To: design group
Subject: kick-off, desktop four-axis palletizing arm with powered claw

A maker of bench-top automation cells, sold to technical colleges, wants an arm to build into its next cell. It needs 300 a year. Students program it to stack food tins, so its mechanism must be open to view, and they will crash it.

Load and motion
- Tins of 84 mm diameter, about 130 mm long, lying on their sides. Payload 0.5 kg in the claw.
- The tin stays level throughout.
- Lay a tin on the bench 500 mm from the vertical axis. Lift one clear of a 180 mm stack.
- Swing 120° each way at 60°/s; arm joints 45°/s.
- Place within 5 mm either way at full reach.

Fitting
- The bench has four holes for M4 screws from below, on 184 x 130 mm, and two 6 mm locating pins 208 mm apart on the long centre line.
- Base within 250 x 185 mm. Apart from the arm itself, nothing that turns may pass 240 mm from the vertical axis.
- One person lifts it into the cell: 10 kg at most.
- 24 V DC from a separate control box, which our controls group will build to suit, through one cable that unplugs.

Use
- Dry classrooms, 10 to 35 °C, up to eight hours a day, inside the cell's guard.
- It finds its position at switch-on from whatever pose it was left in.
- Driving any axis into an obstacle until it stalls does no lasting damage.
- At a stop the claw keeps its tin and the arm does not drop freely.
- College technicians service it with hand tools.

We have turning, milling, sheet-metal, printing and assembly shops. Regular suppliers mould plastics and rubber, cast, forge, extrude, weld, grind, coat and build electronics.

## Design

**What the arm has to hold up**

I start with the weights beyond each joint, as estimates to be checked on the scales: upper arm and rods 0.7 kg, forearm 0.5, wrist 0.1, claw 0.3, payload 0.5. The reach must exceed 500 mm with the tin on the bench. I put the shoulder 103 mm ahead of the vertical axis and 101 above the bench, with links of 218 and 252 mm. With the upper arm 75° forward and the forearm level, the tin's centre is 103 + 211 + 252 + 40 = 606 mm out.

**Where the elbow motor goes**

A geared motor strong enough for these joints weighs 1.7 kg. On the elbow it would add 1.73 x 9.81 x 0.218 x cos 15° = 3.6 N m to the shoulder, as much as everything else together. So both arm motors sit on the shoulder axis, one each side. The near one swings the upper arm. The far one turns a 58 mm crank, whose rod pushes a tail on the far forearm plate.

For the level tin, a small servo at the wrist would be strong enough, but it keeps level only while power and program are right. Two parallelograms do it without either. One runs from a fixed anchor on the turntable to a triangle at the elbow, the other from the triangle to the wrist. All their levers are 54 mm.

**Torque at each axis**

- Shoulder: (0.7 x 0.109 + 1.4 x 0.218) x 9.81 x cos 15° = 3.6 N m.
- Elbow, forearm level: (0.5 x 0.126 + 0.9 x 0.252) x 9.81 = 2.8 N m.
- Turntable: about 0.55 kg m² at full reach. Reaching 60°/s in a quarter of a second takes 2.3 N m.

A NEMA 23 stepper of 1.8 N m with a 10:1 planetary gearbox gives 1.8 x 10 x 0.9 = 16 N m, and 12 at speed. The gearbox is rated at 20. That is generous for lifting, even with the elbow's driver set to 40% of its current, but there are no brakes. After a stop the shorted windings must slow the arm, and I estimate their drag at 4.5 N m at most. A short 0.8 N m motor gives the turntable 7.2 N m, and 5.4 at speed. At 60 and 45°/s the motors turn at only 100 and 75 rpm.

**A turntable that doesn't lean on its gearbox**

Full reach tips the turntable with about 12 N m. Two ball bearings on a column would need height between them. One crossed roller ring, 90 x 106 x 8, takes weight and moment within the 19 mm between base plate and turntable. The gearmotor stands shaft down on the turntable, and the base holds its shaft, so no internal cable crosses the joint. The outside cable does have to follow the swing.

An Oldham coupling with a 60 mm brass disc passes the torque. It slides sideways and has 0.5 mm of end play, so gearbox and ring cannot fight over the axis or its height. Its dogs are 7.94 in slots of 8, gauged to 0.015 each way, because play here grows at the claw. Pins stop the swing at 137° each way.

**Plates, and the room between them**

At 300 a year nothing pays for a die, and flat plates leave the mechanism open to view. Nearly all flat pieces are laser-cut 6061-T6, with any bearing seats milled afterwards, then anodised. Base, turntable and side plates are 7.94 mm, which in the side plates takes M4 threads in the edge. Windows in the base plate and turntable save 0.29 kg, at some cost in stiffness; without them the robot would weigh about 10.1 kg. Both arm links are pairs of 4.76 mm plates, enough for the 3.9 mm body of a flanged 8 x 16 bearing. Six brass pillars join each pair, at 50 mm inside the upper arm and 35 inside the forearm.

The pillars cross the space where the rods move. The drive rod's centreline runs between 20 and 58 mm behind the shoulder-elbow line, so one row of pillars stands in front of that band and one behind. The forearm's pillars bracket the upper level rod in the same way. That is why both pairs of plates lie to one side of their joint lines.

**The drive rod in a crash**

The crank stays at least 20° behind the upper arm, since the rod is dead where they line up. At 20° its lever is 58 x sin 20° = 19.8 mm. The forearm then hangs at least 38° below level, and with the payload it loads the rod with 2.8 x cos 38° / 0.0198 = about 110 N, but an elbow stalled at full current would give 16 / 0.0198 = 810 N. The rod is therefore 6.35 mm thick, with two 5 x 13 bearings in each eye: 2 x 430 = 860 N at rest. That alone isn't enough: the tail pin is overhung and tilts, so the nearer bearing might see 550 to 760 N, and its race may dent. So the elbow's driver is set to 40% of its current: 6.4 N m, or 4.8 at speed, still lifts 2.8, and 6.4 / 0.0198 = 323 N is well within one bearing's 430. The crank is 7075-T6, because I estimate that a driver left at full current would put 320 MPa on the edge of its pin's seat. The level rods' pins are 5 mm as well. They run in one bearing each, except at the wrist, where the pin is pressed into the rod and turns in two bearings in the fork.

**Gripping the tin**

Each jaw is four laser-cut fingers, and toothed roots make the jaws mirror each other. The fingers reach 27° below the tin's middle, so they carry it as well as squeeze it. Without friction, 0.5 kg at rest asks (2.45 / sin 27°) x 0.0615 = 0.33 N m of each jaw, 0.66 together. A 20 kg cm hobby servo gives 1 N m continuously and 1.9 at stall. Only the front pivot locates the idle jaw. The rear bearings slide on sleeves, so the scatter of a bent channel puts no thrust on them.

**Wiring and finding home**

The leads meet in a box behind the shoulder. The motors' go straight to the rear socket; those of the sensors and servo go by way of a small board that also makes 6 V for the servo. One 19-pole round socket at the rear takes the control cable. The servo's lead follows the far plates in a sleeve held by four ties.

Each stepper axis has a Hall sensor and a magnet at one end of its travel, and the sensor stays on from there to the stop. The forearm rises, the shoulder leans back, then the turntable turns clockwise. No starting pose has to be known.

**Putting it together, and getting back in**

Bearings and pins are pressed in on the bench, nearly all into single plates and rods. The arm is stacked up from its far side plate, set on the turntable's dowels and screwed from below. Only then are the near plate's pillar screws and the crank hub's set screw tightened, so the shafts line the arm up. The slewing ring, base and claw follow, then the cables and the box's panels. For service, the six side plate screws are reached from below with a straight key, once the robot is off the bench. With the box's panels off, the hubs' set screws slackened and the lower level rod taken off its anchor pin, the arm is lifted clear of the dowels and the side plates slide off the hubs.

Steel spacers inside the rubber feet take the bench screws. Full reach lifts 12 / (2 x 0.13) = 46 N from each of two corners, so the robot always works bolted down.

**Check against the brief**

- Payload 0.5 kg: met at rest. Hard acceleration leans on friction at the serrated fingers; to be tested.
- Level tin: met by the linkage, whose rods match their links at 218 and 252 mm and stay at least 29° from lining up with their levers.
- Reach: met, 605 mm with the tin on the bench. The shorter forward limit asked for below takes some of that, but must leave 41°: with the forearm 30° below level, 103 + 143 + 218 + 40 = 504 mm. Lift: met, 195 mm under the tin at 500 mm out, and 224 with the upper arm upright.
- Swing: met, 135° each way. Speeds: met by calculation at the present currents; to be tested under load, and the shoulder's to be worked out again for its lower current.
- Placing: worst coupling play 0.34° plus gearbox play 0.25° is 6.3 mm in all at 606 mm, or 3.1 either way. Play alone is within 5; step error and flexing come on top, so to be tested.
- Bench pattern: met, with M4 spacers on 184 x 130 mm and reamed 6 mm holes 208 mm apart. Base: met, 225 x 165 mm. Turning body: met, 208 mm at the motors' corners.
- Mass: not shown yet, as the estimate is about 9.8 kg of the 10 allowed: geared motors 4.7, plates and rings below the arm 2.9, arm 1.7, small parts 0.3, cables and the relays asked for below 0.2; to be weighed, with whatever is added to hold the claw.
- 24 V and one cable: met. Classroom use: shielded or sealed ball bearings and anodised plates; the eight-hour day is to be tested at 10 and 35 °C, with the turntable motor's heat in the box.
- Homing: met in the layout; to be tested.
- Open mechanism: met. Hand tools: met for taking it apart; changing a pressed bearing also needs a small press. Spare links therefore come with their bearings and pins already in, the upper level rod joined to the wrist block and the far upper arm plate to the crank hub.
- Stall without damage: missed. A stalled elbow does the drive rod no harm by calculation, with 323 N on it. But near full reach the shoulder can press the claw against a wall with 16 / 0.056 = about 290 N, which may overload the level rods' bearings and the claw. So can the elbow with the forearm 5° from level, with 6.4 / (0.252 x sin 5°) = about 290 N; nearer level only the shoulder's slipping limits it. The shoulder needs less current and a forward limit short of 75°, both to be worked out, at the cost of some spare reach. The turntable should do no harm, with 7.2 / 0.606 = 12 N on the claw at full reach and 7.2 / 0.33 = 22 N closest in; to be tested. The claw's servo can burn out if it is held at stall, so the control box must ease it to its 1 N m; to be tested.
- Stop: missed with the cable unplugged, as nothing then keeps the arm from dropping freely, and at a power cut, as the claw may lose its tin. With the cable in, the rest depends on the control box. It must halt the axes on holding current, then short the arm motors' windings, and feed the claw separately. At a power cut, or with the cable out, the servo goes dead and the tin may fall. A spring or another way to hold it without power is still to be worked out. I expect the shoulder to gain about 29°/s as the relays change over, then sink at 11°/s. To be tested.

Other points stay open. With the cable unplugged nothing slows the arm, so it is parked first. The relays that short its windings must move from the control box into the box behind the shoulder and close without current, which takes a socket with one more pole. Their place, their wiring and that socket are still to be worked out. They catch the arm only from rest, as shorted windings drag less at speed, so the plug must also lock, and the arm is still parked before it comes off. The arm's steppers have no encoders, so a slipped axis must be homed again. From full speed at full reach the turntable may run on about 11°. The upper arm leans back only 3°, where it clears the box's lid by 0.9 mm.

The model that follows doesn't yet have the relays, their locking socket, a claw that holds without power, or the shoulder's lower current and forward limit. These hold up its release.

design.py (build123d, millimetres) builds the pieces and their assembly, and ends with product, the parts list, where each made piece names the folder of its shop programs. Its other words: bodies: what moves as one, the first standing still; joins: how the copies of a body hold; joints: a tree, each at 0 in the pose drawn; after: joints that move first; holds_by: the pair that keeps a setting, or hand, or load; flexible: thin and springy; stops: copies that meet at the end of a range; loops: pins that close a linkage; couples: gears, screws, belts and cables; cables: drawn only; order: each copy with the way it comes from, and how far; show: about six seconds of the product at work; stands: false if it is held, hung or bolted down; mounted: what a wall, door or bench holds; comes_out: pulls right out; prop: only held or worked on; carries: the load of its use; yearly: how many are made in a year; spec: the ratings, loads, sizes and flows of such a product; drives: what moves each axis; tools: tool points with their payload; unit: two parts of one bought reducer or screw. Part 1 of 3:

FILE: design.py
"""Desktop palletizing arm: turntable, shoulder, elbow through a crank, level wrist and servo claw."""
from math import acos, atan2, cos, degrees, hypot, radians, sin, tan

from build123d import *


def polar(radius, angle, centre=(0, 0)):
    return (centre[0] + radius * cos(radians(angle)), centre[1] + radius * sin(radians(angle)))


def pitch_circle(diameter, count, start=0):
    return [polar(diameter / 2, start + 360 * k / count) for k in range(count)]


def grid(xs, ys):
    return [(x, y) for x in xs for y in ys]


# ---- Stock plate, and metric threads
THICK, STOUT, MID, PANEL_T, FINGER_T, FRAME_T = 7.94, 6.35, 4.76, 3.04, 2.66, 1.9
PLATE_OVER = 0.3  # rolled and anodised plate may be this much thicker: each circlip's groove allows for it
PITCH = {2.5: 0.45, 3: 0.5, 4: 0.7, 5: 0.8, 6: 1}
TAP_DRILL = {2.5: 2.05, 3: 2.5, 4: 3.3, 5: 4.2, 6: 5}
CLEARANCE = {2.5: 2.9, 3: 3.4, 4: 4.5, 5: 5.5}
SUNK_HEAD = {3: 5.6, 4: 8.96, 5: 11.2}  # M3 as DIN 965, the others ISO 10642
LEAD_IN, BREAK = 0.3, 0.4
PRESS, SLIP = 0.02, 0.02  # on and off the shaft; a bought dowel has its PRESS in the hole
RING_FIT = 0.01  # a ball bearing's seat, N7
GAP = 1  # between neighbouring links
END_PLAY = 0.1  # along a shaft, for the scatter of the pillars' lengths

# ---- Bought units
MOTOR_W, MOTOR_BOLTS, MOTOR_PILOT, MOTOR_FLANGE = 56.4, 47.14, 38.1, 5  # NEMA 23
MOTOR_L, SHORT_MOTOR_L, MOTOR_RELIEF, MOTOR_SHAFT = 70, 45, 9.5, 8
MOTOR_HOLES = grid((-MOTOR_BOLTS / 2, MOTOR_BOLTS / 2), (-MOTOR_BOLTS / 2, MOTOR_BOLTS / 2))
OUTLET_W, OUTLET_H, OUTLET_L = 20, 6, 13
MOTOR_CAP, STACK_INSET = 12, 0.3  # the laminations lie a little inside the two end caps
GEARBOX_D, GEARBOX_NOSE, GEARBOX_ROUND, GEARBOX_L, RATIO = 56, 8, 42, 52, 10
GEARBOX_PILOT, GEARBOX_PILOT_L, GEARBOX_SEAT, GEARBOX_WAY = 32, 2.7, 3, 20
GEARBOX_HOLES = pitch_circle(40, 4, 45)
OUTPUT_D, OUTPUT_L, OUTPUT_COLLAR = 12, 25, 3.5  # the shaft's collar stands proud of the pilot
ADAPTER_W, ADAPTER_BLEND, ADAPTER_SCREW = 57, 3, (3, 3)
ADAPTER_SCREWS = [Plane((x, side * ADAPTER_W / 2, GEARBOX_L - 3), z_dir=(0, side, 0)).location for side, x in grid((-1, 1), (-17, 17))]
SUN_CLAMP = (7, 2.5, 44.5)  # where the clamp screw's head bears on the sun's collar
KEY_W, KEY_L, KEY_TOP, KEYWAY_TOP = 4, 16, 7.5, 7.8  # DIN 6885 A 4 x 4 x 16
# Ball bearings: bore, outside, width, inner ring's outside, flange, flange's thickness
F688, F695, F623, B6704 = (8, 16, 5, 10.6, 18, 1.1), (5, 13, 4, 7.6, 15, 1), (3, 10, 4, 5.6, 11.5, 1), (20, 27, 4, 22.4, 0, 0)
MF106 = (6, 10, 3, 7, 11.2, 0.6)  # it shares the F623's seat
SLEW_ID, SLEW_OD, SLEW_W, SLEW_RING = 90, 106, 8, 2.5  # crossed roller ring RA9008
MAIN_SEAT, ROD_SEAT, JAW_SEAT, SHOULDER_SEAT = (bearing[1] - RING_FIT for bearing in (F688, F695, F623, B6704))
CIRCLIP = {5: (4.8, 0.6, 0.7), 6: (5.7, 0.7, 0.8)}  # DIN 471 by shaft: groove, thickness, groove's width
(CLIP_GROOVE, CLIP_T, GROOVE_W), PIN_END = CIRCLIP[5], 1.2
DOWEL_D, DOWEL_L, DOWEL_EASE = 4, 14, 4.1  # the eased hole takes up the drill jig's 0.1 between two dowels
MAGNET_D, MAGNET_L, MAGNET_POCKET = 4, 2, 4.1
SENSOR_D, SENSOR_PITCH, SENSOR_L = 5, 0.5, 25
PILLAR_AF, PILLAR_STUD, PILLAR_THREAD = 5, 6, 7
CLINCH_HOLE, PLUG_L, WASHER_T = 4.2, 18, 0.5
GLAND_D, GLAND_PITCH, GLAND_THREAD, GLAND_L = 16, 1.5, 8, 25

# ---- Base and slewing ring
FOOT_D, FOOT_H = 20, 8
# Each rubber foot is stretched over a steel hexagon spacer of its own height, which an M4 bench screw draws down hard on the bench
FOOT_THREAD_D, SPACER_AF, SPACER_THREAD = 4, 7, 5
BASE_L, BASE_W, BASE_OFFSET, CORNER_R = 225, 165, -27, 35
BASE_TURN = -42  # the base's edges against the arm's plane
# Windows in the base plate and turntable save 0.29 kg. The base's lies between the plinth and the front bench hole
BASE_WINDOW_X, BASE_WINDOW_L, BASE_WINDOW_W, PLATE_WINDOW_R = -97, 48, 100, 6
FOOT_HOLES = grid((BASE_OFFSET - 92, BASE_OFFSET + 92), (-65, 65))
BENCH_HOLES, BENCH_PIN = grid((BASE_OFFSET - 104, BASE_OFFSET + 104), (0,)), 6  # reamed, for two locating pins in the bench
BASE_TOP = FOOT_H + THICK
RING_GAP = 19
PLINTH_D, PLINTH_H, PLINTH_FLOOR = 136, 8, 6
HOUSING_D, HOUSING_LIP, PINCH = 130, 2, 0.25  # the rings stop short by PINCH, so that their screws clamp a bearing that is 0.12 under in width
HOUSING_H = SLEW_W - PINCH + HOUSING_LIP
OUTER_SHOULDER, INNER_SHOULDER = SLEW_OD - 2 * SLEW_RING, SLEW_ID + 2 * SLEW_RING
SPIGOT_BORE, SPIGOT_H, CLAMP_BORE = 70, RING_GAP - PLINTH_FLOOR - PINCH, 66
HOUSING_PCD, SPIGOT_PCD = 118, 80
HOUSING_HOLES, SPIGOT_HOLES, SPIGOT_DOWELS = pitch_circle(HOUSING_PCD, 6), pitch_circle(SPIGOT_PCD, 6), pitch_circle(SPIGOT_PCD, 2, 30)
# Two dowels run from the base through the plinth into the housing. They stand a third of a turn apart, so the housing goes on
# in one position only; in any other it rests on them, out of its screws' reach
BASE_DOWELS, BASE_DOWEL_L = [polar(HOUSING_PCD / 2, angle) for angle in (30, 270)], 20
HOUSING_EASE = 4.2  # the dowels only clock the housing: the plinth centres it
# An Oldham coupling ties the gearbox's shaft to the base. It passes torque only, so the slewing ring alone sets the axis and its height
COUPLING_D, COUPLING_WEB, COUPLING_BORE, COUPLING_PLAY = 60, 4, 17, 0.5
# Slots and dogs are gauged to DOG_LIMIT each way, and the slots are masked in anodising: 0.03 to 0.09 of play, 0.23 degrees of backlash in the mean
DOG_W, DOG_H, DOG_PLAY, DOG_LIMIT, DOG_LEAD = 8, 3.5, 0.06, 0.015, 0.5
BASE_SLOT_L = COUPLING_D + 12
DOG_SLOT = DOG_H + COUPLING_PLAY
# A pin under the turntable meets a pin of the housing just past each end of the swing; the home magnet lies at the clockwise end
SWING, OVERRUN, STOP_L, STOP_RISE = 135, 2, 10, 2.5
STOP_ANGLE = SWING + OVERRUN + degrees(DOWEL_D / (HOUSING_PCD / 2))
DECK_STOP, BASE_STOPS = polar(HOUSING_PCD / 2, 0), [polar(HOUSING_PCD / 2, side * STOP_ANGLE) for side in (1, -1)]
HOME_ANGLE = 155
HOME_SENSOR, HOME_MARK = polar(HOUSING_PCD / 2, HOME_ANGLE), polar(HOUSING_PCD / 2, HOME_ANGLE - SWING - OVERRUN / 2)

# ---- Turntable and box; x from the turntable's axis, heights from the turntable's top
DECK_UNDER = BASE_TOP + RING_GAP
DECK = DECK_UNDER + THICK
DECK_L, DECK_W = 218, 180
SHOULDER_X, SHOULDER_H, BRACKET_R = -103, 58, 33
FRONT_X, REAR_X, BOX_H = SHOULDER_X - BRACKET_R, 78, 102
SIDE_IN = 32
SIDE_OUT, SIDE_MID = SIDE_IN + THICK, SIDE_IN + THICK / 2
NOTCH_X, NOTCH_H = (-111, -94), 8  # the cables' way through the foot
KEY_SLOT_X, KEY_SLOT_Z = (-40, -27.5), 74  # a key reaches the lowest pillar screw here
# On the finished robot a straight key reaches the two front screws past the base's edge, and the rear one through the rear bench hole.
# The arm then lifts off with its side plates, and these slide off the hubs.
SIDE_SCREWS, SIDE_DOWELS = (-124, -80, 68), (-40, 46)
GLAND = (-50, 37)  # the arm's sleeve enters the far side plate behind the gearbox
SIDE_SPARES, DECK_SPARES, DECK_SPARE_WAY, SPARE_WAY_D = [(-2, 7.5), (30, 7.5)], [(50, -52), (41, -76)], (-1, -60), 6.6
# Windows (from x, to x, side) outside the side plates and the spigot. They leave the spare holes, and a bridge under the sleeve's loop
DECK_WINDOWS, DECK_WINDOW_Y, DECK_WINDOW_W = [(-98, -11, -1), (9, 33, -1), (-98, -11, 1), (9, 60, 1)], 65.5, 35
FOOT_THREAD, DOWEL_DEPTH, PANEL_THREAD = 10, 7.5, 7
LID_FRONT, LID_SCREWS, REAR_SCREWS = -25.5, (-13, 71), (15, 86)
VENTS, VENT_PITCH, VENT_W, VENT_L, VENT_R, VENT_MID = 9, 10, 4.5, 54, 0.5, 30
SOCKET_H, SOCKET_D, SOCKET_BACK = 41, 24, 10
BOND_SCREW, LUG_T, LUG_L = (65, 60), 0.5, 9
BOARD_X, BOARD_L, BOARD_W, BOARD_T, BOARD_R, BOARD_LIFT = 55, 40, 58, 1.6, 2, 6
BOARD_HOLES = grid((-16, 16), (-25, 25))
BOARD_PLUGS = {"socket": (0, -24), "servo": (0, 24), "shoulder": (-15, -12), "turntable": (-15, 0), "elbow": (-15, 12)}
BOARD_POSTS = [(BOARD_X + x, y) for x, y in BOARD_HOLES]

# ---- Linkage; angles as seen from the near side, from +x toward +z
UPPER_L, FORE_L, CRANK_L, LEVER_L = 218, 252, 58, 54
UPPER_ANGLE, FORE_ANGLE, TAIL_ANGLE = 88.5, 39.5, 29
CRANK_ANGLE = FORE_ANGLE + TAIL_ANGLE
LOWER_LEVER, UPPER_LEVER = polar(LEVER_L, 14), polar(LEVER_L, 107)
SHOULDER = (SHOULDER_X, DECK + SHOULDER_H)
ELBOW = polar(UPPER_L, UPPER_ANGLE, SHOULDER)
WRIST = polar(-FORE_L, FORE_ANGLE, ELBOW)
TAIL = polar(CRANK_L, TAIL_ANGLE)
EYE_R, ROD_W, ROD_BLEND = 9.5, 9, 20
PIN_D, COLLAR_D, SHAFT_D, SPACER_D = F695[0], 7.4, F688[0], 10.4
SHAFT_WAIST, WAIST_W = 7, 5  # the set screw's seat
# The drive rod carries 110 N with the payload, and 323 N if the elbow stalls with the crank 20 behind the upper arm: its driver is set to 40%
# of its current. At full current it would be 810 N. Each of its eyes has two
# bearings (430 N each at rest), and both its pins are pressed into their links
CRANK_SEAT, PIN_SHOULDER, PAIR_W = 6, 0.5, STOUT + 2 * F695[5]
# The payload tilts the tail by 0.07 degrees, and its pin's seat stays closed. A stall at full current would tilt it by 0.55, press the seat's edge with 220 MPa,
# and put 550 to 760 N on the bearing next to it, which may dent the race. The pin is captive between its flange and the rod's circlip.
TAIL_SEAT, TAIL_PRESS = 12, 0.04
TAIL_FLANGE_D, TAIL_FLANGE_T, TAIL_BOSS, TAIL_RECESS_D, TAIL_RECESS = 15, 1, 0.5, 11.4, 0.4

# Faces across the arm, as distances from its middle plane
UPPER_IN, FORE_IN = 25, 17.5
UPPER_OUT, FORE_OUT = UPPER_IN + MID, FORE_IN + MID
TRIANGLE_IN = MID / 2 + GAP  # near side
TRIANGLE_OUT = TRIANGLE_IN + MID
DRIVE_ROD_OUT = FORE_IN - PIN_SHOULDER - F695[5]  # far side
CRANK_OUT = FORE_IN - PAIR_W - 2 * PIN_SHOULDER
BEARING_BODY = F695[2] - F695[5]
COLLAR_L = GAP + MID - BEARING_BODY
FORE_RING_IN = FORE_IN - F688[5]
FORE_STACK = FORE_RING_IN - END_PLAY / 2
ELBOW_SPACER_L = UPPER_IN - F688[5] - FORE_RING_IN - F688[2] - END_PLAY

HUB_D, HUB_L, HUB_PILOT, HUB_PILOT_L = 40, 13, B6704[0], 4.5
CRANK_HUB_L, HUB_STEP, HUB_STEP_D = UPPER_IN - CRANK_OUT, 0.5, 22
HUB_HOLES, HUB_SCREW_Z = pitch_circle(30, 4, 45), 7
# The noses of the turntable's and the shoulder's hub stop on their shafts' collars. The crank hub stops on the far plate's bearing,
# so its nose stays clear
HUB_NOSE_D, DRIVE_NOSE, NOSE_CLEAR = 18, SIDE_OUT - OUTPUT_COLLAR - UPPER_IN, 0.5
CRANK_NOSE = DRIVE_NOSE - NOSE_CLEAR
TURN_HUB_TOP = BASE_TOP + COUPLING_WEB + COUPLING_PLAY + HUB_L
TURN_NOSE = DECK - OUTPUT_COLLAR - TURN_HUB_TOP
# From the keyway. Each magnet faces its sensor from the end of the range to the stop: with the upper arm back at the lid,
# and with the forearm raised until the crank lies on the sensor bar
SHOULDER_MAGNET, ELBOW_MAGNET = 165, 123
CRANK_W, CRANK_BORE = 16, 13
CRANK_PILOT_L, CRANK_RECESS = 2, 2.2
SLEEVE_D, SLEEVE_SEAT, SLEEVE_PRESS, SLEEVE_SCREW, SLEEVE_NOSE = 16, 14, 0.04, 6, 1.5

# Upper arm plate: x along the arm from the shoulder, y forward
UPPER_FRONT, UPPER_BACK, UPPER_NECK = -6, -74, -58.5
UPPER_PILLARS = [(58, -7), (110, -11.5), (164, -11.5), (164, -69.5), (97, -69.5), (30, -69.5)]
WINDOW_X, WINDOW_Y, WINDOW_L, WINDOW_W = (72, 148), -40, 50, 38
# Forearm plate: x from the elbow, the wrist at -FORE_L; y up
FORE_TOP, FORE_BELLY, FORE_STEP, FORE_END_R, ARCH_R = 69, 14, 58.5, 24, 80
FORE_PILLARS = [(-34, 65.5), (-122, 65.5), (-210.5, 65.5), (-201, 11.5), (-122, 18), (-54, 10.5)]
SLOT_X, SLOT_Y, SLOT_L, SLOT_W = (-72, -172), 42, 81, 26
UPPER_TIES, FORE_TIES, TIE_W, SLEEVE_CABLE = (79, 151), (-72, -149), 2.5, 7
TIE_T, TIE_TAIL = 0.9, 5

# Level anchor and sensor bar
ANCHOR_PIN = (SHOULDER_X + LOWER_LEVER[0], SHOULDER_H + LOWER_LEVER[1])
ANCHOR_FRONT, ANCHOR_SCREWS, ANCHOR_Y, ANCHOR_RECESS = -67, (-61, -47), THICK / 2 - TRIANGLE_OUT, 14
BAR_W, BAR_Z, BAR_SCREWS, BAR_THREAD = 46, (32, 57), (37, 47), 7
BAR_SENSORS, SENSOR_NOSE = grid((-17.5, 17.5), (52,)), SHOULDER_X + 21.5

# ---- Wrist and claw; x and z from the wrist axis
BLOCK_W, BLOCK_R, FORK_R, FORK_W, FORK_FLOOR = 20, 15, 10, 8, 17.5
TONGUE_X, TONGUE_T, TONGUE_SCREWS = -60, 10, (-52, -37.5)
TONGUE_ROOT = 4.5
FORK_COLLAR = BLOCK_W / 2 - BEARING_BODY - MID / 2
FRAME_X, FRAME_L, FRAME_W, FRAME_H, FRAME_R, FRAME_CORNER = -44.5, 49, 60, 28, 2, 1.5
PIVOT_Y, PIVOT_DROP = 12, 19
END_PILLAR, MID_PILLAR, SERVO_PILLAR = 16, 20, 12
JAW_HALF = MID_PILLAR / 2 + FINGER_T + END_PILLAR  # to the end fingers' inner faces
JAW_GAP = JAW_HALF - FRAME_L / 2
JAW_SPACER_L = JAW_GAP + FINGER_T - F623[2] + F623[5]
# Only its front pivot locates a jaw. The rear bearing slides on a greased sleeve, 4 inward and 2.5 outward;
# sheet, pillars and bends put it 1.3 inward to 1.8 outward at most
PIVOT_SLEEVE_L, PIVOT_BORE = 10, 3.2
SERVO_L, SERVO_W, SERVO_TOP, SERVO_BOTTOM, SERVO_TAB = 40, 20, 9.5, -31, 3
SERVO_BOOT, SERVO_BOOT_Z = (3.5, 6, 4), -26  # where the lead leaves
SERVO_HOLES = grid((-14.5, 34.5), (-5, 5))  # standard servo, 49 x 10
HORN_D, HORN_T, HORN_FACE, HORN_WAY = 20, 3, SERVO_PILLAR + FRAME_T + JAW_GAP, 6.5
HORN_HOLES, HORN_HUB = pitch_circle(14, 2, 25), 9
FRAME_SLOT = HORN_HUB + 0.2  # it holds the gears' centres within 0.2, which leaves 0.05 of backlash or more
# Finger: x outward from its pivot, y up
GRIP_R, GRIP_CENTRE, ROOT_R = 42, (-PIVOT_Y, -63), 10.5
FINGER_TIP = [(24.5, -80, 0), (28, -90, 1), (39.5, -86.5, 2), (46.5, -52, 4)]
FINGER_PILLARS = [(22, -21.5), (41.5, -55)]
MODULE, TEETH, BACKLASH = 1.5, 16, 0.2
TOOTH_STEP, TIP_R = 360 / TEETH, MODULE * (TEETH / 2 + 1)
DRIVE_GAPS = [180 + TOOTH_STEP * (k + 0.5) for k in range(-5, 3)]
IDLE_GAPS = [180 + TOOTH_STEP * k for k in range(-4, 3)]
CAN_HALF, CAN_END_R, CAN_SHIFT, CAN_BEADS = 61, 36.5, 4, (60, 50)

FLIP = Rot(180, 0, 0)


# ---- Sketches and hole features that the pieces share
def belt(*wheels):
    """The outline that runs anticlockwise round circles (x, y, r): r < 0 is a hollow curve, r = 0 a corner."""
    runs = []
    for (ax, ay, ar), (bx, by, br) in zip(wheels, wheels[1:] + wheels[:1]):
        normal = degrees(atan2(by - ay, bx - ax) - acos((ar - br) / hypot(bx - ax, by - ay)))
        runs.append((polar(ar, normal, (ax, ay)), polar(br, normal, (bx, by))))
    with BuildSketch() as sketch:
        with BuildLine():
            for (start, end), (onward, _) in zip(runs, runs[1:] + runs[:1]):
                run = Line(start, end)
                if end != onward:
                    TangentArc(end, onward, tangent=run % 1)
        make_face()
    return sketch.sketch


def rounded(*corners):
    """A polygon of corners (x, y, radius)."""
    with BuildSketch() as sketch:
        with BuildLine():
            Polyline([c[:2] for c in corners], close=True)
        make_face()
        for x, y, radius in corners:
            if radius:
                fillet(sketch.vertices().sort_by_distance((x, y, 0))[0], radius)
    return sketch.sketch


def half_section(*points):
    """The (radius, z) outline of a round piece, ready to revolve about z."""
    with BuildSketch(Plane.XZ) as sketch:
        with BuildLine():
            Polyline(points, close=True)
        make_face()
    return sketch.sketch


def level(z, up=1):
    """A face at height z that looks up or down; its points keep their x and y."""
    return lambda x, y: Plane((x, y, z), z_dir=(0, 0, up)).location


def mouths(face, points):
    return Locations(*[face(*point) for point in points])


def through(diameter, points):
    with Locations(*points):
        Hole(diameter / 2)


def seat(diameter, face, points, depth):
    """A reamed or bored seat with its lead-in."""
    with mouths(face, points):
        Hole(diameter / 2, depth)
        Cone(diameter / 2, diameter / 2 + LEAD_IN, LEAD_IN, align=(Align.CENTER, Align.CENTER, Align.MAX), mode=Mode.SUBTRACT)


def countersunk(size, face, points, depth):
    with mouths(face, points):
        CounterSinkHole(CLEARANCE[size] / 2, SUNK_HEAD[size] / 2, depth, 90)


def drilled_depth(size, depth):
    return depth + 3 * PITCH[size]


def blind(diameter, core, depth, drilled, places):
    """A tapped or reamed hole, with the deeper core hole and the drill's point."""
    point = drilled + core / 2 / tan(radians(59))
    with BuildPart() as hole:
        revolve(half_section((0, 0), (core / 2, 0), (core / 2, -drilled), (0, -point)), Axis.Z)
        disc(diameter, -depth, 0)
    with Locations(*[Plane(at, z_dir=way) for at, way in places]):
        add(hole.part, mode=Mode.SUBTRACT)


def tapped(size, depth, places):
    blind(size, TAP_DRILL[size], depth, drilled_depth(size, depth), places)


def rims(part, *circles):
    """The round edges about z at (diameter, z)."""
    found = [e for e in part.edges().filter_by(GeomType.CIRCLE) if hypot(e.arc_center.X, e.arc_center.Y) < 1e-4]
    return [e for e in found if any(abs(2 * e.radius - d) < 1e-4 and abs(e.arc_center.Z - z) < 1e-4 for d, z in circles)]


def disc(diameter, z0, z1, mode=Mode.ADD):
    with Locations((0, 0, (z0 + z1) / 2)):
        Cylinder(diameter / 2, abs(z1 - z0), mode=mode)


def bore(diameter, z0, z1):
    disc(diameter, z0, z1, Mode.SUBTRACT)


def socket_key(across, top, depth):
    with BuildSketch(Plane.XY.offset(top)) as key:
        RegularPolygon(across / 2, 6, major_radius=False)
    extrude(key.sketch, -depth, mode=Mode.SUBTRACT)


# ---- Base
def make_base_plate():
    with BuildPart() as plate:
        with BuildSketch():
            with Locations((BASE_OFFSET, 0)):
                RectangleRounded(BASE_L, BASE_W, CORNER_R)
            with Locations((BASE_WINDOW_X, 0)):
                RectangleRounded(BASE_WINDOW_L, BASE_WINDOW_W, PLATE_WINDOW_R, mode=Mode.SUBTRACT)
        extrude(amount=THICK)
        seat(BENCH_PIN, level(0, -1), BENCH_HOLES, THICK)
        through(FOOT_THREAD_D, FOOT_HOLES)
        countersunk(4, level(0, -1), HOUSING_HOLES, THICK)
        seat(DOWEL_D - PRESS, level(THICK), BASE_DOWELS, THICK)
        with BuildSketch(Plane.XY.offset(THICK)):
            SlotOverall(BASE_SLOT_L, DOG_W)
        extrude(amount=-DOG_SLOT, mode=Mode.SUBTRACT)
    return plate.part


def make_plinth():
    """The bright ring: it centres the housing and carries the slewing bearing's outer ring."""
    with BuildPart() as ring:
        disc(PLINTH_D, 0, PLINTH_H)
        bore(OUTER_SHOULDER, 0, PLINTH_H)
        bore(HOUSING_D, PLINTH_FLOOR, PLINTH_H)
        chamfer(rims(ring, (PLINTH_D, 0), (PLINTH_D, PLINTH_H), (HOUSING_D, PLINTH_H), (OUTER_SHOULDER, 0), (OUTER_SHOULDER, PLINTH_FLOOR)), BREAK)
        through(CLEARANCE[4], HOUSING_HOLES)
        seat(DOWEL_EASE, level(0, -1), BASE_DOWELS, PLINTH_H)
    return ring.part


def make_bearing_housing():
    outside = HOUSING_D - 2 * SLIP
    with BuildPart() as ring:
        disc(outside, 0, HOUSING_H)
        bore(OUTER_SHOULDER, 0, HOUSING_H)
        bore(SLEW_OD, 0, HOUSING_H - HOUSING_LIP)
        chamfer(rims(ring, (outside, 0), (outside, HOUSING_H), (SLEW_OD, 0), (OUTER_SHOULDER, HOUSING_H)), BREAK)
        through(4, HOUSING_HOLES)
        seat(DOWEL_D - PRESS, level(HOUSING_H), BASE_STOPS, HOUSING_H)
        seat(HOUSING_EASE, level(0, -1), BASE_DOWELS, HOUSING_H)
        blind(MAGNET_POCKET, MAGNET_POCKET, MAGNET_L / 2, MAGNET_L, [((*HOME_MARK, HOUSING_H), (0, 0, 1))])
    return ring.part


def make_spigot():
    """Carries the turntable on the slewing bearing's inner ring"""
    with BuildPart() as ring:
        disc(SLEW_ID, 0, SPIGOT_H)
        disc(INNER_SHOULDER, SLEW_W - PINCH, SPIGOT_H)
        bore(SPIGOT_BORE, 0, SPIGOT_H)
        chamfer(rims(ring, (SLEW_ID, 0), (INNER_SHOULDER, SPIGOT_H), (SPIGOT_BORE, 0), (SPIGOT_BORE, SPIGOT_H)), BREAK)
        through(CLEARANCE[4], SPIGOT_HOLES)
        seat(DOWEL_EASE, level(SPIGOT_H), SPIGOT_DOWELS, SPIGOT_H)
    return ring.part


def make_clamp_ring():
    """Draws the inner ring up against the spigot's shoulder"""
    with BuildPart() as ring:
        disc(INNER_SHOULDER, 0, MID)
        bore(CLAMP_BORE, 0, MID)
        countersunk(4, level(0, -1), SPIGOT_HOLES, MID)
    return ring.part


def make_coupling_disc():
    """Its lower dogs slide along x in the base plate, its upper dogs along y in the hub; greased"""
    with BuildPart() as part:
        disc(COUPLING_D, 0, COUPLING_WEB)
        with Locations((0, 0, -DOG_H / 2), Pos(0, 0, COUPLING_WEB + DOG_H / 2) * Rot(0, 0, 90)):
            Box(2 * COUPLING_D, DOG_W - DOG_PLAY, DOG_H)
        tips = part.edges().group_by(Axis.Z)
        chamfer([e for e in tips[0] + tips[-1] if e.length > COUPLING_D], DOG_LEAD)
        disc(COUPLING_D, -DOG_H, COUPLING_WEB + DOG_H, Mode.INTERSECT)
        bore(COUPLING_BORE, -DOG_H, COUPLING_WEB + DOG_H)
    return part.part


def keyway():
    """A hub's keyway on +x, and the thread for the set screw that bears on the key."""
    Box(KEYWAY_TOP, KEY_W, 2 * HUB_D, align=(Align.MIN, Align.CENTER, Align.CENTER), mode=Mode.SUBTRACT)
    with Locations(Plane((HUB_D / 2, 0, -HUB_SCREW_Z), z_dir=(1, 0, 0))):
        Hole(5 / 2, HUB_D / 2 - OUTPUT_D / 3)


def make_turntable_hub():
    """The coupling's upper half, hung on the gearbox's shaft"""
    with BuildPart() as part:
        disc(COUPLING_D, -HUB_L, 0)
        disc(HUB_NOSE_D, 0, TURN_NOSE)
        bore(OUTPUT_D, -HUB_L, TURN_NOSE)
        chamfer(rims(part, (COUPLING_D, -HUB_L), (COUPLING_D, 0), (HUB_NOSE_D, TURN_NOSE), (OUTPUT_D, TURN_NOSE), (OUTPUT_D, -HUB_L)), BREAK)
        keyway()
        with Locations(Plane((COUPLING_D / 2, 0, -HUB_SCREW_Z), z_dir=(1, 0, 0))):  # the set screw's way to its thread
            Hole(CLEARANCE[5] / 2, (COUPLING_D - HUB_D) / 2)
        with Locations((0, 0, DOG_SLOT / 2 - HUB_L)):
            Box(DOG_W, 2 * COUPLING_D, DOG_SLOT, mode=Mode.SUBTRACT)
    return part.part


# ---- Turntable and box
def make_turntable():
    sides = (-SIDE_MID, SIDE_MID)
    with BuildPart() as plate:
        with BuildSketch():
            with Locations((FRONT_X + DECK_L / 2, 0)):
                RectangleRounded(DECK_L, DECK_W, CORNER_R)
            for start, end, side in DECK_WINDOWS:
                with Locations(((start + end) / 2, side * DECK_WINDOW_Y)):
                    RectangleRounded(end - start, DECK_WINDOW_W, PLATE_WINDOW_R, mode=Mode.SUBTRACT)
        extrude(amount=THICK)
        through(GEARBOX_WAY, [(0, 0)])
        seat(GEARBOX_PILOT, level(THICK), [(0, 0)], GEARBOX_SEAT)
        seat(DOWEL_D - PRESS, level(THICK), grid(SIDE_DOWELS, sides) + SPIGOT_DOWELS + [DECK_STOP], THICK)
        countersunk(5, level(0, -1), GEARBOX_HOLES, THICK)
        countersunk(4, level(0, -1), grid(SIDE_SCREWS, sides) + grid(ANCHOR_SCREWS, (ANCHOR_Y,)), THICK)
        through(4, SPIGOT_HOLES)
        through(3, BOARD_POSTS + DECK_SPARES)
        through(SENSOR_D, [HOME_SENSOR])
        through(SPARE_WAY_D, [DECK_SPARE_WAY])
    return plate.part


def side_outline(foot=0):
    top = SHOULDER_H + BRACKET_R
    return rounded((FRONT_X, foot, 0), (NOTCH_X[0], foot, 0), (NOTCH_X[0], NOTCH_H, 3), (NOTCH_X[1], NOTCH_H, 3), (NOTCH_X[1], foot, 0),
                   (REAR_X, foot, 0), (REAR_X, BOX_H, 0), (KEY_SLOT_X[1], BOX_H, 1), (KEY_SLOT_X[1], KEY_SLOT_Z, 3),
                   (KEY_SLOT_X[0], KEY_SLOT_Z, 3), (KEY_SLOT_X[0], top, 10), (FRONT_X, top, BRACKET_R))


SIDE_AXIS = (SHOULDER_X, SHOULDER_H)
SIDE_GEARBOX_HOLES = [(SHOULDER_X + x, SHOULDER_H + y) for x, y in GEARBOX_HOLES]
SIDE_FOOT_TAPS, SIDE_FOOT_DOWELS = ([((x, 0, THICK / 2), (0, -1, 0)) for x in xs] for xs in (SIDE_SCREWS, SIDE_DOWELS))
SIDE_PANEL_TAPS = [((x, BOX_H, THICK / 2), (0, 1, 0)) for x in LID_SCREWS] + [((REAR_X, y, THICK / 2), (1, 0, 0)) for y in REAR_SCREWS]


def make_near_side_plate():
    """Shoulder bracket and box side in one; z = 0 is the inner face."""
    with BuildPart() as plate:
        extrude(side_outline(), THICK)
        through(GEARBOX_WAY, [SIDE_AXIS])
        seat(GEARBOX_PILOT, level(THICK), [SIDE_AXIS], GEARBOX_SEAT)
        countersunk(5, level(0, -1), SIDE_GEARBOX_HOLES, THICK)
        through(4, SIDE_SPARES)
        tapped(4, FOOT_THREAD, SIDE_FOOT_TAPS)
        blind(DOWEL_EASE, DOWEL_EASE - 0.2, DOWEL_DEPTH, DOWEL_DEPTH, SIDE_FOOT_DOWELS)
        tapped(2.5, PANEL_THREAD, SIDE_PANEL_TAPS)
    return plate.part


def make_far_side_plate():
    with BuildPart() as plate:
        add(make_near_side_plate())
        mirror(about=Plane.XY.offset(THICK / 2), mode=Mode.REPLACE)
        through(3, [BOND_SCREW])
        through(GLAND_D, [GLAND])
    return plate.part


def make_lid():
    with BuildPart() as lid:
        with BuildSketch():
            with Locations((LID_FRONT, 0)):
                Rectangle(REAR_X + PANEL_T - LID_FRONT, 2 * SIDE_OUT, align=(Align.MIN, Align.CENTER))
            with Locations((VENT_MID, 0)), GridLocations(VENT_PITCH, 0, VENTS, 1):
                RectangleRounded(VENT_W, VENT_L, VENT_R, mode=Mode.SUBTRACT)
        extrude(amount=PANEL_T)
        through(CLEARANCE[2.5], grid(LID_SCREWS, (-SIDE_MID, SIDE_MID)))
    return lid.part


def make_rear_panel():
    with BuildPart() as panel:
        with BuildSketch():
            Rectangle(2 * SIDE_OUT, BOX_H, align=(Align.CENTER, Align.MIN))
        extrude(amount=PANEL_T)
        through(SOCKET_D + 0.4, [(0, SOCKET_H)])
        through(CLEARANCE[2.5], grid((-SIDE_MID, SIDE_MID), REAR_SCREWS))
    return panel.part


def anchor_outline(foot=0):
    back = ANCHOR_PIN[0] + EYE_R
    return belt((ANCHOR_FRONT, foot, 0), (back, foot, 0), (*ANCHOR_PIN, EYE_R), (ANCHOR_FRONT + 3, BAR_Z[1], 3))


ANCHOR_FOOT_TAPS = [((x, 0, THICK / 2), (0, -1, 0)) for x in ANCHOR_SCREWS]
ANCHOR_BAR_TAPS = [((ANCHOR_FRONT, y, THICK / 2), (-1, 0, 0)) for y in BAR_SCREWS]


def make_level_anchor():
    """The fixed end of the lower level rod. The pin's circlip lies in a recess, clear of the crank"""
    with BuildPart() as post:
        extrude(anchor_outline(), THICK)
        seat(PIN_D, level(THICK), [ANCHOR_PIN], THICK)
        with mouths(level(0, -1), [ANCHOR_PIN]):
            Hole(ANCHOR_RECESS / 2, THICK - MID)
        tapped(4, FOOT_THREAD, ANCHOR_FOOT_TAPS)
        tapped(3, BAR_THREAD, ANCHOR_BAR_TAPS)
    return post.part


def make_sensor_bar():
    """Holds the home sensors behind the two hubs"""
    with BuildPart() as bar:
        with BuildSketch():
            with Locations((0, sum(BAR_Z) / 2)):
                RectangleRounded(BAR_W, BAR_Z[1] - BAR_Z[0], 3)
        extrude(amount=MID)
        through(SENSOR_D, BAR_SENSORS)
        through(CLEARANCE[3], grid((ANCHOR_Y,), BAR_SCREWS))
    return bar.part


def make_board():
    """Junction board with the servo's 6 V regulator and current limit"""
    with BuildPart() as board:
        with BuildSketch():
            RectangleRounded(BOARD_L, BOARD_W, BOARD_R)
        extrude(amount=BOARD_T)
        through(3.2, BOARD_HOLES)
    return board.part


# ---- Shoulder and upper arm
def hub(length, step, nose, magnet, crank_pilot=0):
    """A keyed hub; z = 0 is the arm plate's inner face, and pilot and nose point to the gearbox."""
    pilot, end = HUB_PILOT - (0 if step else SLIP), -length - crank_pilot
    with BuildPart() as part:
        disc(HUB_D, -length, -step)
        disc(pilot, -step, HUB_PILOT_L)
        disc(HUB_NOSE_D, HUB_PILOT_L, nose)
        if step:
            disc(HUB_STEP_D, -step, 0)
        if crank_pilot:
            disc(HUB_PILOT - SLIP, end, -length)
        bore(OUTPUT_D, end, nose)
        chamfer(rims(part, (HUB_D, -length), (HUB_D, -step), (pilot, HUB_PILOT_L), (HUB_NOSE_D, nose), (HUB_PILOT - SLIP, end), (OUTPUT_D, nose), (OUTPUT_D, end)), BREAK)
        keyway()
        through(4, HUB_HOLES)
        blind(MAGNET_POCKET, MAGNET_POCKET, MAGNET_L / 2, MAGNET_L, [((*polar(HUB_D / 2, magnet), -HUB_SCREW_Z), (*polar(1, magnet), 0))])
    return part.part


DRIVE_HUB_SIZES, CRANK_HUB_SIZES = (HUB_L, 0, DRIVE_NOSE, SHOULDER_MAGNET), (CRANK_HUB_L, HUB_STEP, CRANK_NOSE, ELBOW_MAGNET, CRANK_PILOT_L)


def make_drive_hub():
    return hub(*DRIVE_HUB_SIZES)


def make_crank_hub():
    return hub(*CRANK_HUB_SIZES)


def upper_outline():
    with BuildSketch() as sketch:
        add(belt((0, 0, 32), (23, UPPER_BACK + 8, 8), (171, UPPER_BACK + 7, 7), (182, UPPER_NECK - 4, -4), (212, UPPER_NECK, 0),
                 (215.5, -3, 29.5), (150, UPPER_FRONT + 52, -52), (66, UPPER_FRONT, 0)))
        with Locations(*grid(WINDOW_X, (WINDOW_Y,))):
            RectangleRounded(WINDOW_L, WINDOW_W, 4, mode=Mode.SUBTRACT)
    return sketch.sketch


def make_near_upper_plate():
    """Driven by the shoulder hub; z = 0 is the inner face."""
    with BuildPart() as plate:
        extrude(upper_outline(), MID)
        seat(HUB_PILOT, level(0, -1), [(0, 0)], MID)
        seat(MAIN_SEAT, level(0, -1), [(UPPER_L, 0)], MID)
        countersunk(4, level(MID), HUB_HOLES, MID)
        through(CLEARANCE[3], UPPER_PILLARS)
    return plate.part


def make_far_upper_plate():
    """Turns on a bearing round the crank hub; z = 0 is the outer face."""
    with BuildPart() as plate:
        extrude(upper_outline(), MID)
        seat(SHOULDER_SEAT, level(MID), [(0, 0)], MID)
        seat(MAIN_SEAT, level(MID), [(UPPER_L, 0)], MID)
        through(CLEARANCE[3], UPPER_PILLARS)
    return plate.part


def link_outline(length, first_r, width, blend):
    """Two round ends on a straight shank."""
    with BuildSketch() as sketch:
        Rectangle(length, width, align=(Align.MIN, Align.CENTER))
        Circle(first_r)
        with Locations((length, 0)):
            Circle(EYE_R)
        fillet([v for v in sketch.vertices() if abs(abs(v.Y) - width / 2) < 1e-4], blend)
    return sketch.sketch


def make_crank():
    with BuildPart() as crank:
        extrude(link_outline(CRANK_L, HUB_D / 2, CRANK_W, 10), MID)
        through(CRANK_BORE, [(0, 0)])
        seat(HUB_PILOT, level(0, -1), [(0, 0)], CRANK_RECESS)
        through(CLEARANCE[4], HUB_HOLES)
        seat(CRANK_SEAT, level(0, -1), [(CRANK_L, 0)], MID)
    return crank.part


def make_drive_rod():
    """From the crank to the forearm's tail, as long as the upper arm; each eye takes a bearing from either side."""
    with BuildPart() as rod:
        extrude(link_outline(UPPER_L, EYE_R, ROD_W, ROD_BLEND), STOUT)
        for face in (level(STOUT), level(0, -1)):
            seat(ROD_SEAT, face, [(0, 0), (UPPER_L, 0)], STOUT / 2)
    return rod.part


def make_upright_rod():
    """The lower level rod: as long as the upper arm."""
    with BuildPart() as rod:
        extrude(link_outline(UPPER_L, EYE_R, ROD_W, ROD_BLEND), MID)
        seat(ROD_SEAT, level(MID), [(0, 0), (UPPER_L, 0)], MID)
    return rod.part


def make_level_rod():
    """From the triangle to the wrist fork: as long as the forearm."""
    with BuildPart() as rod:
        extrude(link_outline(FORE_L, EYE_R, ROD_W, ROD_BLEND), MID)
        seat(PIN_D, level(0, -1), [(0, 0)], MID)
        seat(ROD_SEAT, level(0, -1), [(FORE_L, 0)], MID)
    return rod.part


# ---- Elbow and forearm
def make_triangle():
    corners = [(0, 0), LOWER_LEVER, UPPER_LEVER]
    with BuildPart() as plate:
        with BuildSketch() as outline:
            Polygon(*corners, align=None)
            offset(amount=ROD_W / 2)
            Circle(SLEEVE_SEAT)
            with Locations(*corners[1:]):
                Circle(EYE_R)
            fillet([v for v in outline.vertices() if any(e.geom_type == GeomType.LINE and e.distance_to(v) < 1e-4 for e in outline.edges())], 6)
        extrude(amount=MID)
        with BuildSketch() as window:
            Polygon(*corners, align=None)
            offset(amount=-ROD_W / 2)
            Circle(SLEEVE_SEAT, mode=Mode.SUBTRACT)
            fillet(window.vertices(), 2)
        extrude(amount=MID, mode=Mode.SUBTRACT)
        seat(SLEEVE_SEAT, level(0, -1), corners[:1], MID)
        seat(PIN_D, level(0, -1), corners[1:], MID)
    return plate.part


def forearm_outline(elbow_end):
    with BuildSketch() as sketch:
        add(belt((-FORE_L, 0, FORE_END_R), (-168, FORE_BELLY - ARCH_R, -ARCH_R), (-88, FORE_BELLY - ARCH_R, -ARCH_R), (0, 0, FORE_END_R), elbow_end,
                 (5.5, FORE_STEP, 0), (-12.5, FORE_STEP + 6, -6), (-20.5, FORE_TOP - 2, 2), (-214, FORE_TOP - 15, 15)))
        with Locations(*grid(SLOT_X, (SLOT_Y,))):
            SlotOverall(SLOT_L, SLOT_W, mode=Mode.SUBTRACT)
    return sketch.sketch


def make_near_forearm_plate():
    """z = 0 is the inner face."""
    with BuildPart() as plate:
        extrude(forearm_outline((13, 6, 18)), MID)
        seat(MAIN_SEAT, level(0, -1), [(0, 0), (-FORE_L, 0)], MID)
        through(CLEARANCE[3], FORE_PILLARS)
    return plate.part


def make_far_forearm_plate():
    """With the tail that the drive rod moves; z = 0 is the outer face."""
    with BuildPart() as plate:
        extrude(forearm_outline((*TAIL, FORK_R)), MID)
        seat(MAIN_SEAT, level(MID), [(0, 0), (-FORE_L, 0)], MID)
        seat(TAIL_SEAT, level(0, -1), [TAIL], MID)
        through(CLEARANCE[3], FORE_PILLARS)
    return plate.part


def make_elbow_sleeve():
    """Carries the triangle between the forearm's bearings; z = 0 is the arm's middle plane."""
    end, nose = FORE_STACK, FORE_RING_IN - SLEEVE_NOSE
    with BuildPart() as sleeve:
        disc(SPACER_D, -end, end)
        disc(SLEEVE_D, -nose, TRIANGLE_IN)
        disc(SLEEVE_SEAT + SLEEVE_PRESS, TRIANGLE_IN, TRIANGLE_OUT + 1)
        disc(SLEEVE_SEAT - 1, TRIANGLE_OUT, nose)
        bore(SHAFT_D, -end, end)
        chamfer(rims(sleeve, (SLEEVE_D, -nose), (SLEEVE_SEAT + SLEEVE_PRESS, TRIANGLE_OUT + 1), (SLEEVE_SEAT - 1, nose), (SHAFT_D, end), (SHAFT_D, -end)), LEAD_IN)
        with Locations(Plane((SLEEVE_D / 2, 0, -SLEEVE_SCREW), z_dir=(1, 0, 0))):
            Hole(4 / 2, SLEEVE_D / 2 - 2)
    return sleeve.part


def shaft(half, waist_z):
    with BuildPart() as part:
        disc(SHAFT_D - SLIP, -half, half)
        chamfer(part.edges().filter_by(GeomType.CIRCLE), BREAK)
        bore(SHAFT_D, waist_z - WAIST_W / 2, waist_z + WAIST_W / 2)
        disc(SHAFT_WAIST, waist_z - WAIST_W / 2, waist_z + WAIST_W / 2)
    return part.part


def make_elbow_shaft():
    return shaft(UPPER_OUT, -SLEEVE_SCREW)


def make_wrist_shaft():
    return shaft(FORE_RING_IN + F688[2] + BREAK, 0)


def spacer(outside, inside, length):
    with BuildPart() as part:
        disc(outside, 0, length)
        bore(inside, 0, length)
    return part.part


def make_elbow_spacer():
    return spacer(SPACER_D, SHAFT_D + 0.2, ELBOW_SPACER_L)


def make_wrist_spacer():
    return spacer(SPACER_D, SHAFT_D + 0.2, FORE_STACK - BLOCK_W / 2)


def make_fork_spacer():
    return spacer(COLLAR_D, PIN_D + 0.2, FORK_COLLAR)


def make_jaw_spacer():
    return spacer(5.5, PIVOT_BORE, JAW_SPACER_L)


def make_pivot_sleeve():
    """Screwed against the claw's frame; a rear finger's bearing slides on it."""
    slide = MF106[0] - SLIP
    with BuildPart() as sleeve:
        add(spacer(slide, PIVOT_BORE, PIVOT_SLEEVE_L))
        chamfer(rims(sleeve, (slide, 0), (slide, PIVOT_SLEEVE_L)), LEAD_IN)
    return sleeve.part


def clip_groove(z, size=PIN_D):
    groove, _, width = CIRCLIP[size]
    bore(COLLAR_D, z, z + width)
    disc(groove, z, z + width)


def pin(stack, collar, journal, hole):
    """A collared pin with a circlip groove at each end. Below z = 0 it passes through the stack, and is tight in the
    hole of the first plate; above the collar lies the journal for the bearings."""
    foot, top = -stack - CIRCLIP[hole][2], collar + journal
    ends = [(hole - SLIP / 2, foot - PIN_END), (PIN_D - SLIP / 2, top + GROOVE_W + PIN_END)]
    with BuildPart() as part:
        for diameter, z in ends:
            disc(diameter, 0, z)
        chamfer(rims(part, *ends), LEAD_IN)
        disc(hole + PRESS, -MID, 0)
        disc(COLLAR_D, 0, collar)
        clip_groove(foot, hole)
        clip_groove(top)
    return part.part


PIN_GRIP, PAIR_JOURNAL = MID + PLATE_OVER, PAIR_W + PLATE_OVER
ROD_PIN_SIZES, CRANK_PIN_SIZES = (PIN_GRIP, COLLAR_L, F695[2], PIN_D), (PIN_GRIP, PIN_SHOULDER, PAIR_JOURNAL, CRANK_SEAT)
FORK_PIN_SIZES = (PIN_GRIP + FORK_COLLAR + F695[2], FORK_COLLAR, F695[2], PIN_D)


def make_rod_pin():
    return pin(*ROD_PIN_SIZES)


def make_crank_pin():
    return pin(*CRANK_PIN_SIZES)


def make_fork_pin():
    return pin(*FORK_PIN_SIZES)


TAIL_HEAD, TAIL_GROOVE = TAIL_FLANGE_T + TAIL_BOSS, -MID - PIN_SHOULDER - PAIR_JOURNAL - GROOVE_W


def make_tail_pin():
    """A flanged pin with a wide press seat; z = 0 bears on the tail's outer face, and the journal points to -z."""
    tight, slide, tip = TAIL_SEAT + TAIL_PRESS, PIN_D - SLIP / 2, TAIL_GROOVE - PIN_END
    with BuildPart() as part:
        disc(TAIL_FLANGE_D, 0, TAIL_FLANGE_T)
        bore(TAIL_RECESS_D, TAIL_FLANGE_T - TAIL_RECESS, TAIL_FLANGE_T)
        disc(PIN_D, 0, TAIL_HEAD)
        disc(tight, -MID, 0)
        disc(COLLAR_D, -MID - PIN_SHOULDER, 0)
        disc(slide, tip, 0)
        chamfer(rims(part, (TAIL_FLANGE_D, TAIL_FLANGE_T), (tight, -MID), (slide, tip)), LEAD_IN)
        clip_groove(TAIL_GROOVE)
    return part.part


# ---- Wrist and claw
def block_outline(over=0, root=TONGUE_ROOT):
    face, top = UPPER_LEVER[0] - FORK_R - over, TONGUE_T - BLOCK_R + over
    return belt((TONGUE_X - over, -BLOCK_R - over, 0), (0, 0, BLOCK_R + over), (*UPPER_LEVER, FORK_R + over), (face - root, top + root, -root), (TONGUE_X - over, top, 0))


def make_wrist_block():
    """Tongue for the claw, and a fork for the level rod; z = 0 is the arm's middle plane."""
    with BuildPart() as block:
        extrude(block_outline(), BLOCK_W / 2, both=True)
        with Locations((0, FORK_FLOOR)):
            Box(4 * LEVER_L, LEVER_L, FORK_W, align=(Align.CENTER, Align.MIN, Align.CENTER), mode=Mode.SUBTRACT)
        for side in (1, -1):
            seat(SHAFT_D, level(side * BLOCK_W / 2, side), [(0, 0)], BLOCK_W / 2)
            seat(ROD_SEAT, level(side * BLOCK_W / 2, side), [UPPER_LEVER], BLOCK_W / 2)
        with Locations(*[Plane((x, -BLOCK_R, 0), z_dir=(0, -1, 0)) for x in TONGUE_SCREWS]):
            Hole(CLEARANCE[3] / 2, TONGUE_T + 1)
        with Locations(Plane((0, -BLOCK_R, 0), z_dir=(0, -1, 0))):
            Hole(4 / 2, BLOCK_R - 2)
    return block.part


FRAME_TOP_HOLES = [(x - FRAME_X, 0) for x in TONGUE_SCREWS]
FRAME_SERVO_HOLES = [(PIVOT_Y - x, PIVOT_DROP + y) for x, y in SERVO_HOLES]


def make_claw_frame():
    """A channel, drawn with its flanges up. The servo's hub slides into the slot of the front flange (-x), which locates it;
    a key reaches the tab screws through holes in the rear flange"""
    with BuildPart() as frame:
        with BuildSketch(Plane.XZ):
            for inset, radius, mode in ((0, FRAME_R + FRAME_T, Mode.ADD), (FRAME_T, FRAME_R, Mode.SUBTRACT)):
                x = FRAME_L / 2 - inset
                add(rounded((-x, inset, radius), (x, inset, radius), (x, FRAME_H, 0), (-x, FRAME_H, 0)), mode=mode)
        extrude(amount=FRAME_W / 2, both=True)
        fillet([e for e in frame.edges().filter_by(Axis.X) if abs(e.center().Z - FRAME_H) < 1e-4], FRAME_CORNER)
        through(CLINCH_HOLE, FRAME_TOP_HOLES)
        countersunk(3, lambda y, z: Plane((-FRAME_L / 2, y, z), z_dir=(-1, 0, 0)).location, FRAME_SERVO_HOLES, FRAME_L)
        with BuildSketch(Plane.YZ):
            with Locations((-PIVOT_Y, PIVOT_DROP)):
                Circle(CLINCH_HOLE / 2)
            with Locations((PIVOT_Y, FRAME_H)):
                SlotCenterToCenter(2 * (FRAME_H - PIVOT_DROP), FRAME_SLOT, rotation=90)
        extrude(amount=-FRAME_L, mode=Mode.SUBTRACT)
        with BuildSketch(Plane.YZ):
            with Locations(*grid((-PIVOT_Y, PIVOT_Y), (PIVOT_DROP,))):
                Circle(CLINCH_HOLE / 2)
        extrude(amount=FRAME_L, mode=Mode.SUBTRACT)
    return frame.part

def tooth_gap():
    """One side of a tooth gap that lies on +x, from the root outward: the root's bottom, then the 20 degree involute
    at the base circle, a little outside the pitch circle and just past the tip circle."""
    pitch_r = MODULE * TEETH / 2
    base_r = pitch_r * cos(radians(20))
    involute = lambda r: degrees(tan(acos(base_r / r)) - acos(base_r / r))
    half = TOOTH_STEP / 4 + degrees(BACKLASH / 4 / pitch_r) - involute(pitch_r)
    return [(pitch_r - 1.25 * MODULE, 0)] + [polar(r, half + involute(r)) for r in (base_r, pitch_r + MODULE / 4, TIP_R + 0.2)]


def finger_outline(rooted=True, gaps=()):
    """A serrated finger, with or without the root that reaches the pivot; gaps adds the blank of a toothed sector."""
    upper = [(27.5, -9.5, 4), (8, 0, 0), (-6, -8, 0), (2, -24, 0)] if rooted else [(29, -13, 7), (15, -13, 7), (11, -30, 0)]
    with BuildSketch() as sketch:
        add(rounded(*FINGER_TIP, *upper))
        with Locations(GRIP_CENTRE):
            Circle(GRIP_R, mode=Mode.SUBTRACT)
            with PolarLocations(GRIP_R - 0.4, 14 if rooted else 11, -20, 6.5 * (14 if rooted else 11)):
                Circle(1.7, mode=Mode.SUBTRACT)
        if rooted:
            Circle(ROOT_R)
        if gaps:
            with BuildLine():
                arc = CenterArc((0, 0), TIP_R, gaps[0], gaps[-1] - gaps[0])
                Polyline(arc @ 1, (0, 0), arc @ 0)
            make_face()
    return sketch.sketch


def finger(rooted=True, gaps=()):
    root, *flank = tooth_gap()
    other = [(x, -y) for x, y in flank]
    with BuildPart() as part:
        extrude(finger_outline(rooted, gaps), FINGER_T)
        through(CLEARANCE[3], FINGER_PILLARS)
        for angle in gaps:
            with BuildSketch(Plane.XY.rotated((0, 0, angle))):
                with BuildLine():
                    ThreePointArc(other[0], root, flank[0])
                    ThreePointArc(*flank)
                    Polyline(flank[-1], (TIP_R + 1, 0), other[-1])
                    ThreePointArc(*other)
                make_face()
            extrude(amount=FINGER_T, dir=(0, 0, 1), mode=Mode.SUBTRACT)
    return part.part


def make_drive_finger():
    with BuildPart() as part:
        add(finger(gaps=DRIVE_GAPS))
        through(HORN_WAY, [(0, 0)])
        through(CLEARANCE[3], HORN_HOLES)
    return part.part


def make_idle_finger():
    with BuildPart() as part:
        add(finger(gaps=IDLE_GAPS))
        seat(JAW_SEAT, level(0, -1), [(0, 0)], FINGER_T)
    return part.part


def make_rear_finger():
    with BuildPart() as part:
        add(finger())
        for face in (level(FINGER_T), level(0, -1)):  # the two jaws take their bearings from opposite sides
            seat(JAW_SEAT, face, [(0, 0)], FINGER_T / 2)
    return part.part


def make_middle_finger():
    return finger(rooted=False)


# ---- Bought parts
def shank(size, length):
    end = 0.12 * size
    return [(0, -length), (size / 2 - end, -length), (size / 2, end - length)]


def make_cap_screw(size, length):
    head, key = {2.5: (4.5, 2), 3: (5.5, 2.5), 4: (7, 3)}[size]
    with BuildPart() as screw:
        revolve(half_section(*shank(size, length), (size / 2, 0), (head / 2, 0), (head / 2, 0.9 * size), (0.45 * head, size), (0, size)), Axis.Z)
        socket_key(key, size, 0.55 * size)
    return screw.part


def make_button_screw(size, length):
    head, high, key = 1.9 * size, 0.55 * size, {3: 2, 4: 2.5}[size]
    with BuildPart() as screw:
        with BuildSketch(Plane.XZ):
            with BuildLine():
                Polyline((0.2 * head, high), (0, high), *shank(size, length), (size / 2, 0), (head / 2, 0), (head / 2, 0.15 * high))
                RadiusArc((head / 2, 0.15 * high), (0.2 * head, high), -0.6 * head)
            make_face()
        revolve(axis=Axis.Z)
        socket_key(key, high, 0.6 * high)
    return screw.part


def make_sunk_screw(size, length):
    head = SUNK_HEAD[size]
    with BuildPart() as screw:
        revolve(half_section(*shank(size, length), (size / 2, (size - head) / 2), (head / 2, 0), (0, 0)), Axis.Z)
        socket_key({3: 2, 4: 2.5, 5: 3}[size], 0, 0.44 * size)
    return screw.part


def make_set_screw(size, length):
    with BuildPart() as screw:
        revolve(half_section(*shank(size, length), (size / 2, 0), (0, 0)), Axis.Z)
        socket_key(size / 2, 0, 0.39 * length)
    return screw.part


def make_nut(across, size, high):
    with BuildPart() as nut:
        with BuildSketch():
            RegularPolygon(across / 2, 6, major_radius=False)
            Circle(size / 2, mode=Mode.SUBTRACT)
        extrude(amount=high)
    return nut.part


def make_clinch_nut():
    with BuildPart() as nut:
        disc(6.3, 0, 1.5)
        disc(CLINCH_HOLE, -0.9, 0)
        bore(3, -0.9, 1.5)
    return nut.part


def make_plain_pin(diameter, length):
    with BuildPart() as part:
        disc(diameter, 0, length)
        chamfer(part.edges().filter_by(GeomType.CIRCLE), min(0.4, length / 10))
    return part.part


def make_pillar(length, stud=False):
    """A hexagon pillar from z = 0 to length, tapped M3 at both ends, or with a stud below."""
    with BuildPart() as pillar:
        with BuildSketch():
            RegularPolygon(PILLAR_AF / 2, 6, major_radius=False)
        extrude(amount=length)
        if stud:
            disc(3, -PILLAR_STUD, 0)
        for start, end in pillar_threads(length, stud):
            bore(3, start, end)
    return pillar.part


def pillar_threads(length, stud):
    if stud:
        return [(length, max(length - PILLAR_THREAD, 1))]
    return [(0, PILLAR_THREAD), (length, length - PILLAR_THREAD)] if length > 2 * PILLAR_THREAD else [(0, length)]


def make_outer_ring(bearing):
    """z = 0 is the flange's seat; the body goes to -z."""
    _, outside, width, _, flange, flange_t = bearing
    with BuildPart() as ring:
        disc(outside, flange_t - width, flange_t)
        if flange:
            disc(flange, 0, flange_t)
        bore(outside - 1.4, flange_t - width, flange_t)
        bore(outside - 0.7, flange_t - width / 2 - 0.75, flange_t - width / 2 + 0.75)
    return ring.part


def make_inner_ring(bearing):
    """With the balls and the two seals."""
    inside, outside, width, shoulder, _, flange_t = bearing
    with BuildPart() as ring:
        disc(shoulder, flange_t - width, flange_t)
        disc(outside - 1.5, flange_t - width + 0.4, flange_t - 0.4)
        disc(outside - 0.8, flange_t - width / 2 - 0.7, flange_t - width / 2 + 0.7)
        bore(inside, flange_t - width, flange_t)
    return ring.part


def make_slewing_ring(outer):
    """The inner ring is drawn with the rollers, which run in a vee of the outer ring."""
    track, back = (SLEW_ID + SLEW_OD) / 4 + (0.05 if outer else 0) - 0.5, (SLEW_OD if outer else SLEW_ID) / 2
    with BuildPart() as ring:
        revolve(half_section((back, 0), (track, 0), (track, 1.5), (track + 2.5, SLEW_W / 2), (track, SLEW_W - 1.5), (track, SLEW_W), (back, SLEW_W)), Axis.Z)
    return ring.part


def make_circlip(size):
    groove, thickness, _ = CIRCLIP[size]
    with BuildPart() as clip:
        with BuildSketch():
            with Locations((0, 0.25)):
                Circle(groove / 2 + 1)
            with Locations(*grid((-1.5, 1.5), (-groove / 2 - 1.2,))):
                RectangleRounded(2.2, 2.8, 0.8)
                Circle(0.5, mode=Mode.SUBTRACT)
            Circle(groove / 2, mode=Mode.SUBTRACT)
            Rectangle(0.8, groove + 1, align=(Align.CENTER, Align.MAX), mode=Mode.SUBTRACT)
        extrude(amount=thickness)
    return clip.part


def make_foot():
    with BuildPart() as foot:
        revolve(half_section((SPACER_AF / 2, 0), (FOOT_D / 2, 0), (FOOT_D / 2 - 1, -FOOT_H), (SPACER_AF / 2, -FOOT_H)), Axis.Z)
        fillet(rims(foot, (FOOT_D - 2, -FOOT_H)), 1.5)
        chamfer(rims(foot, (SPACER_AF, 0)), 1)
    return foot.part
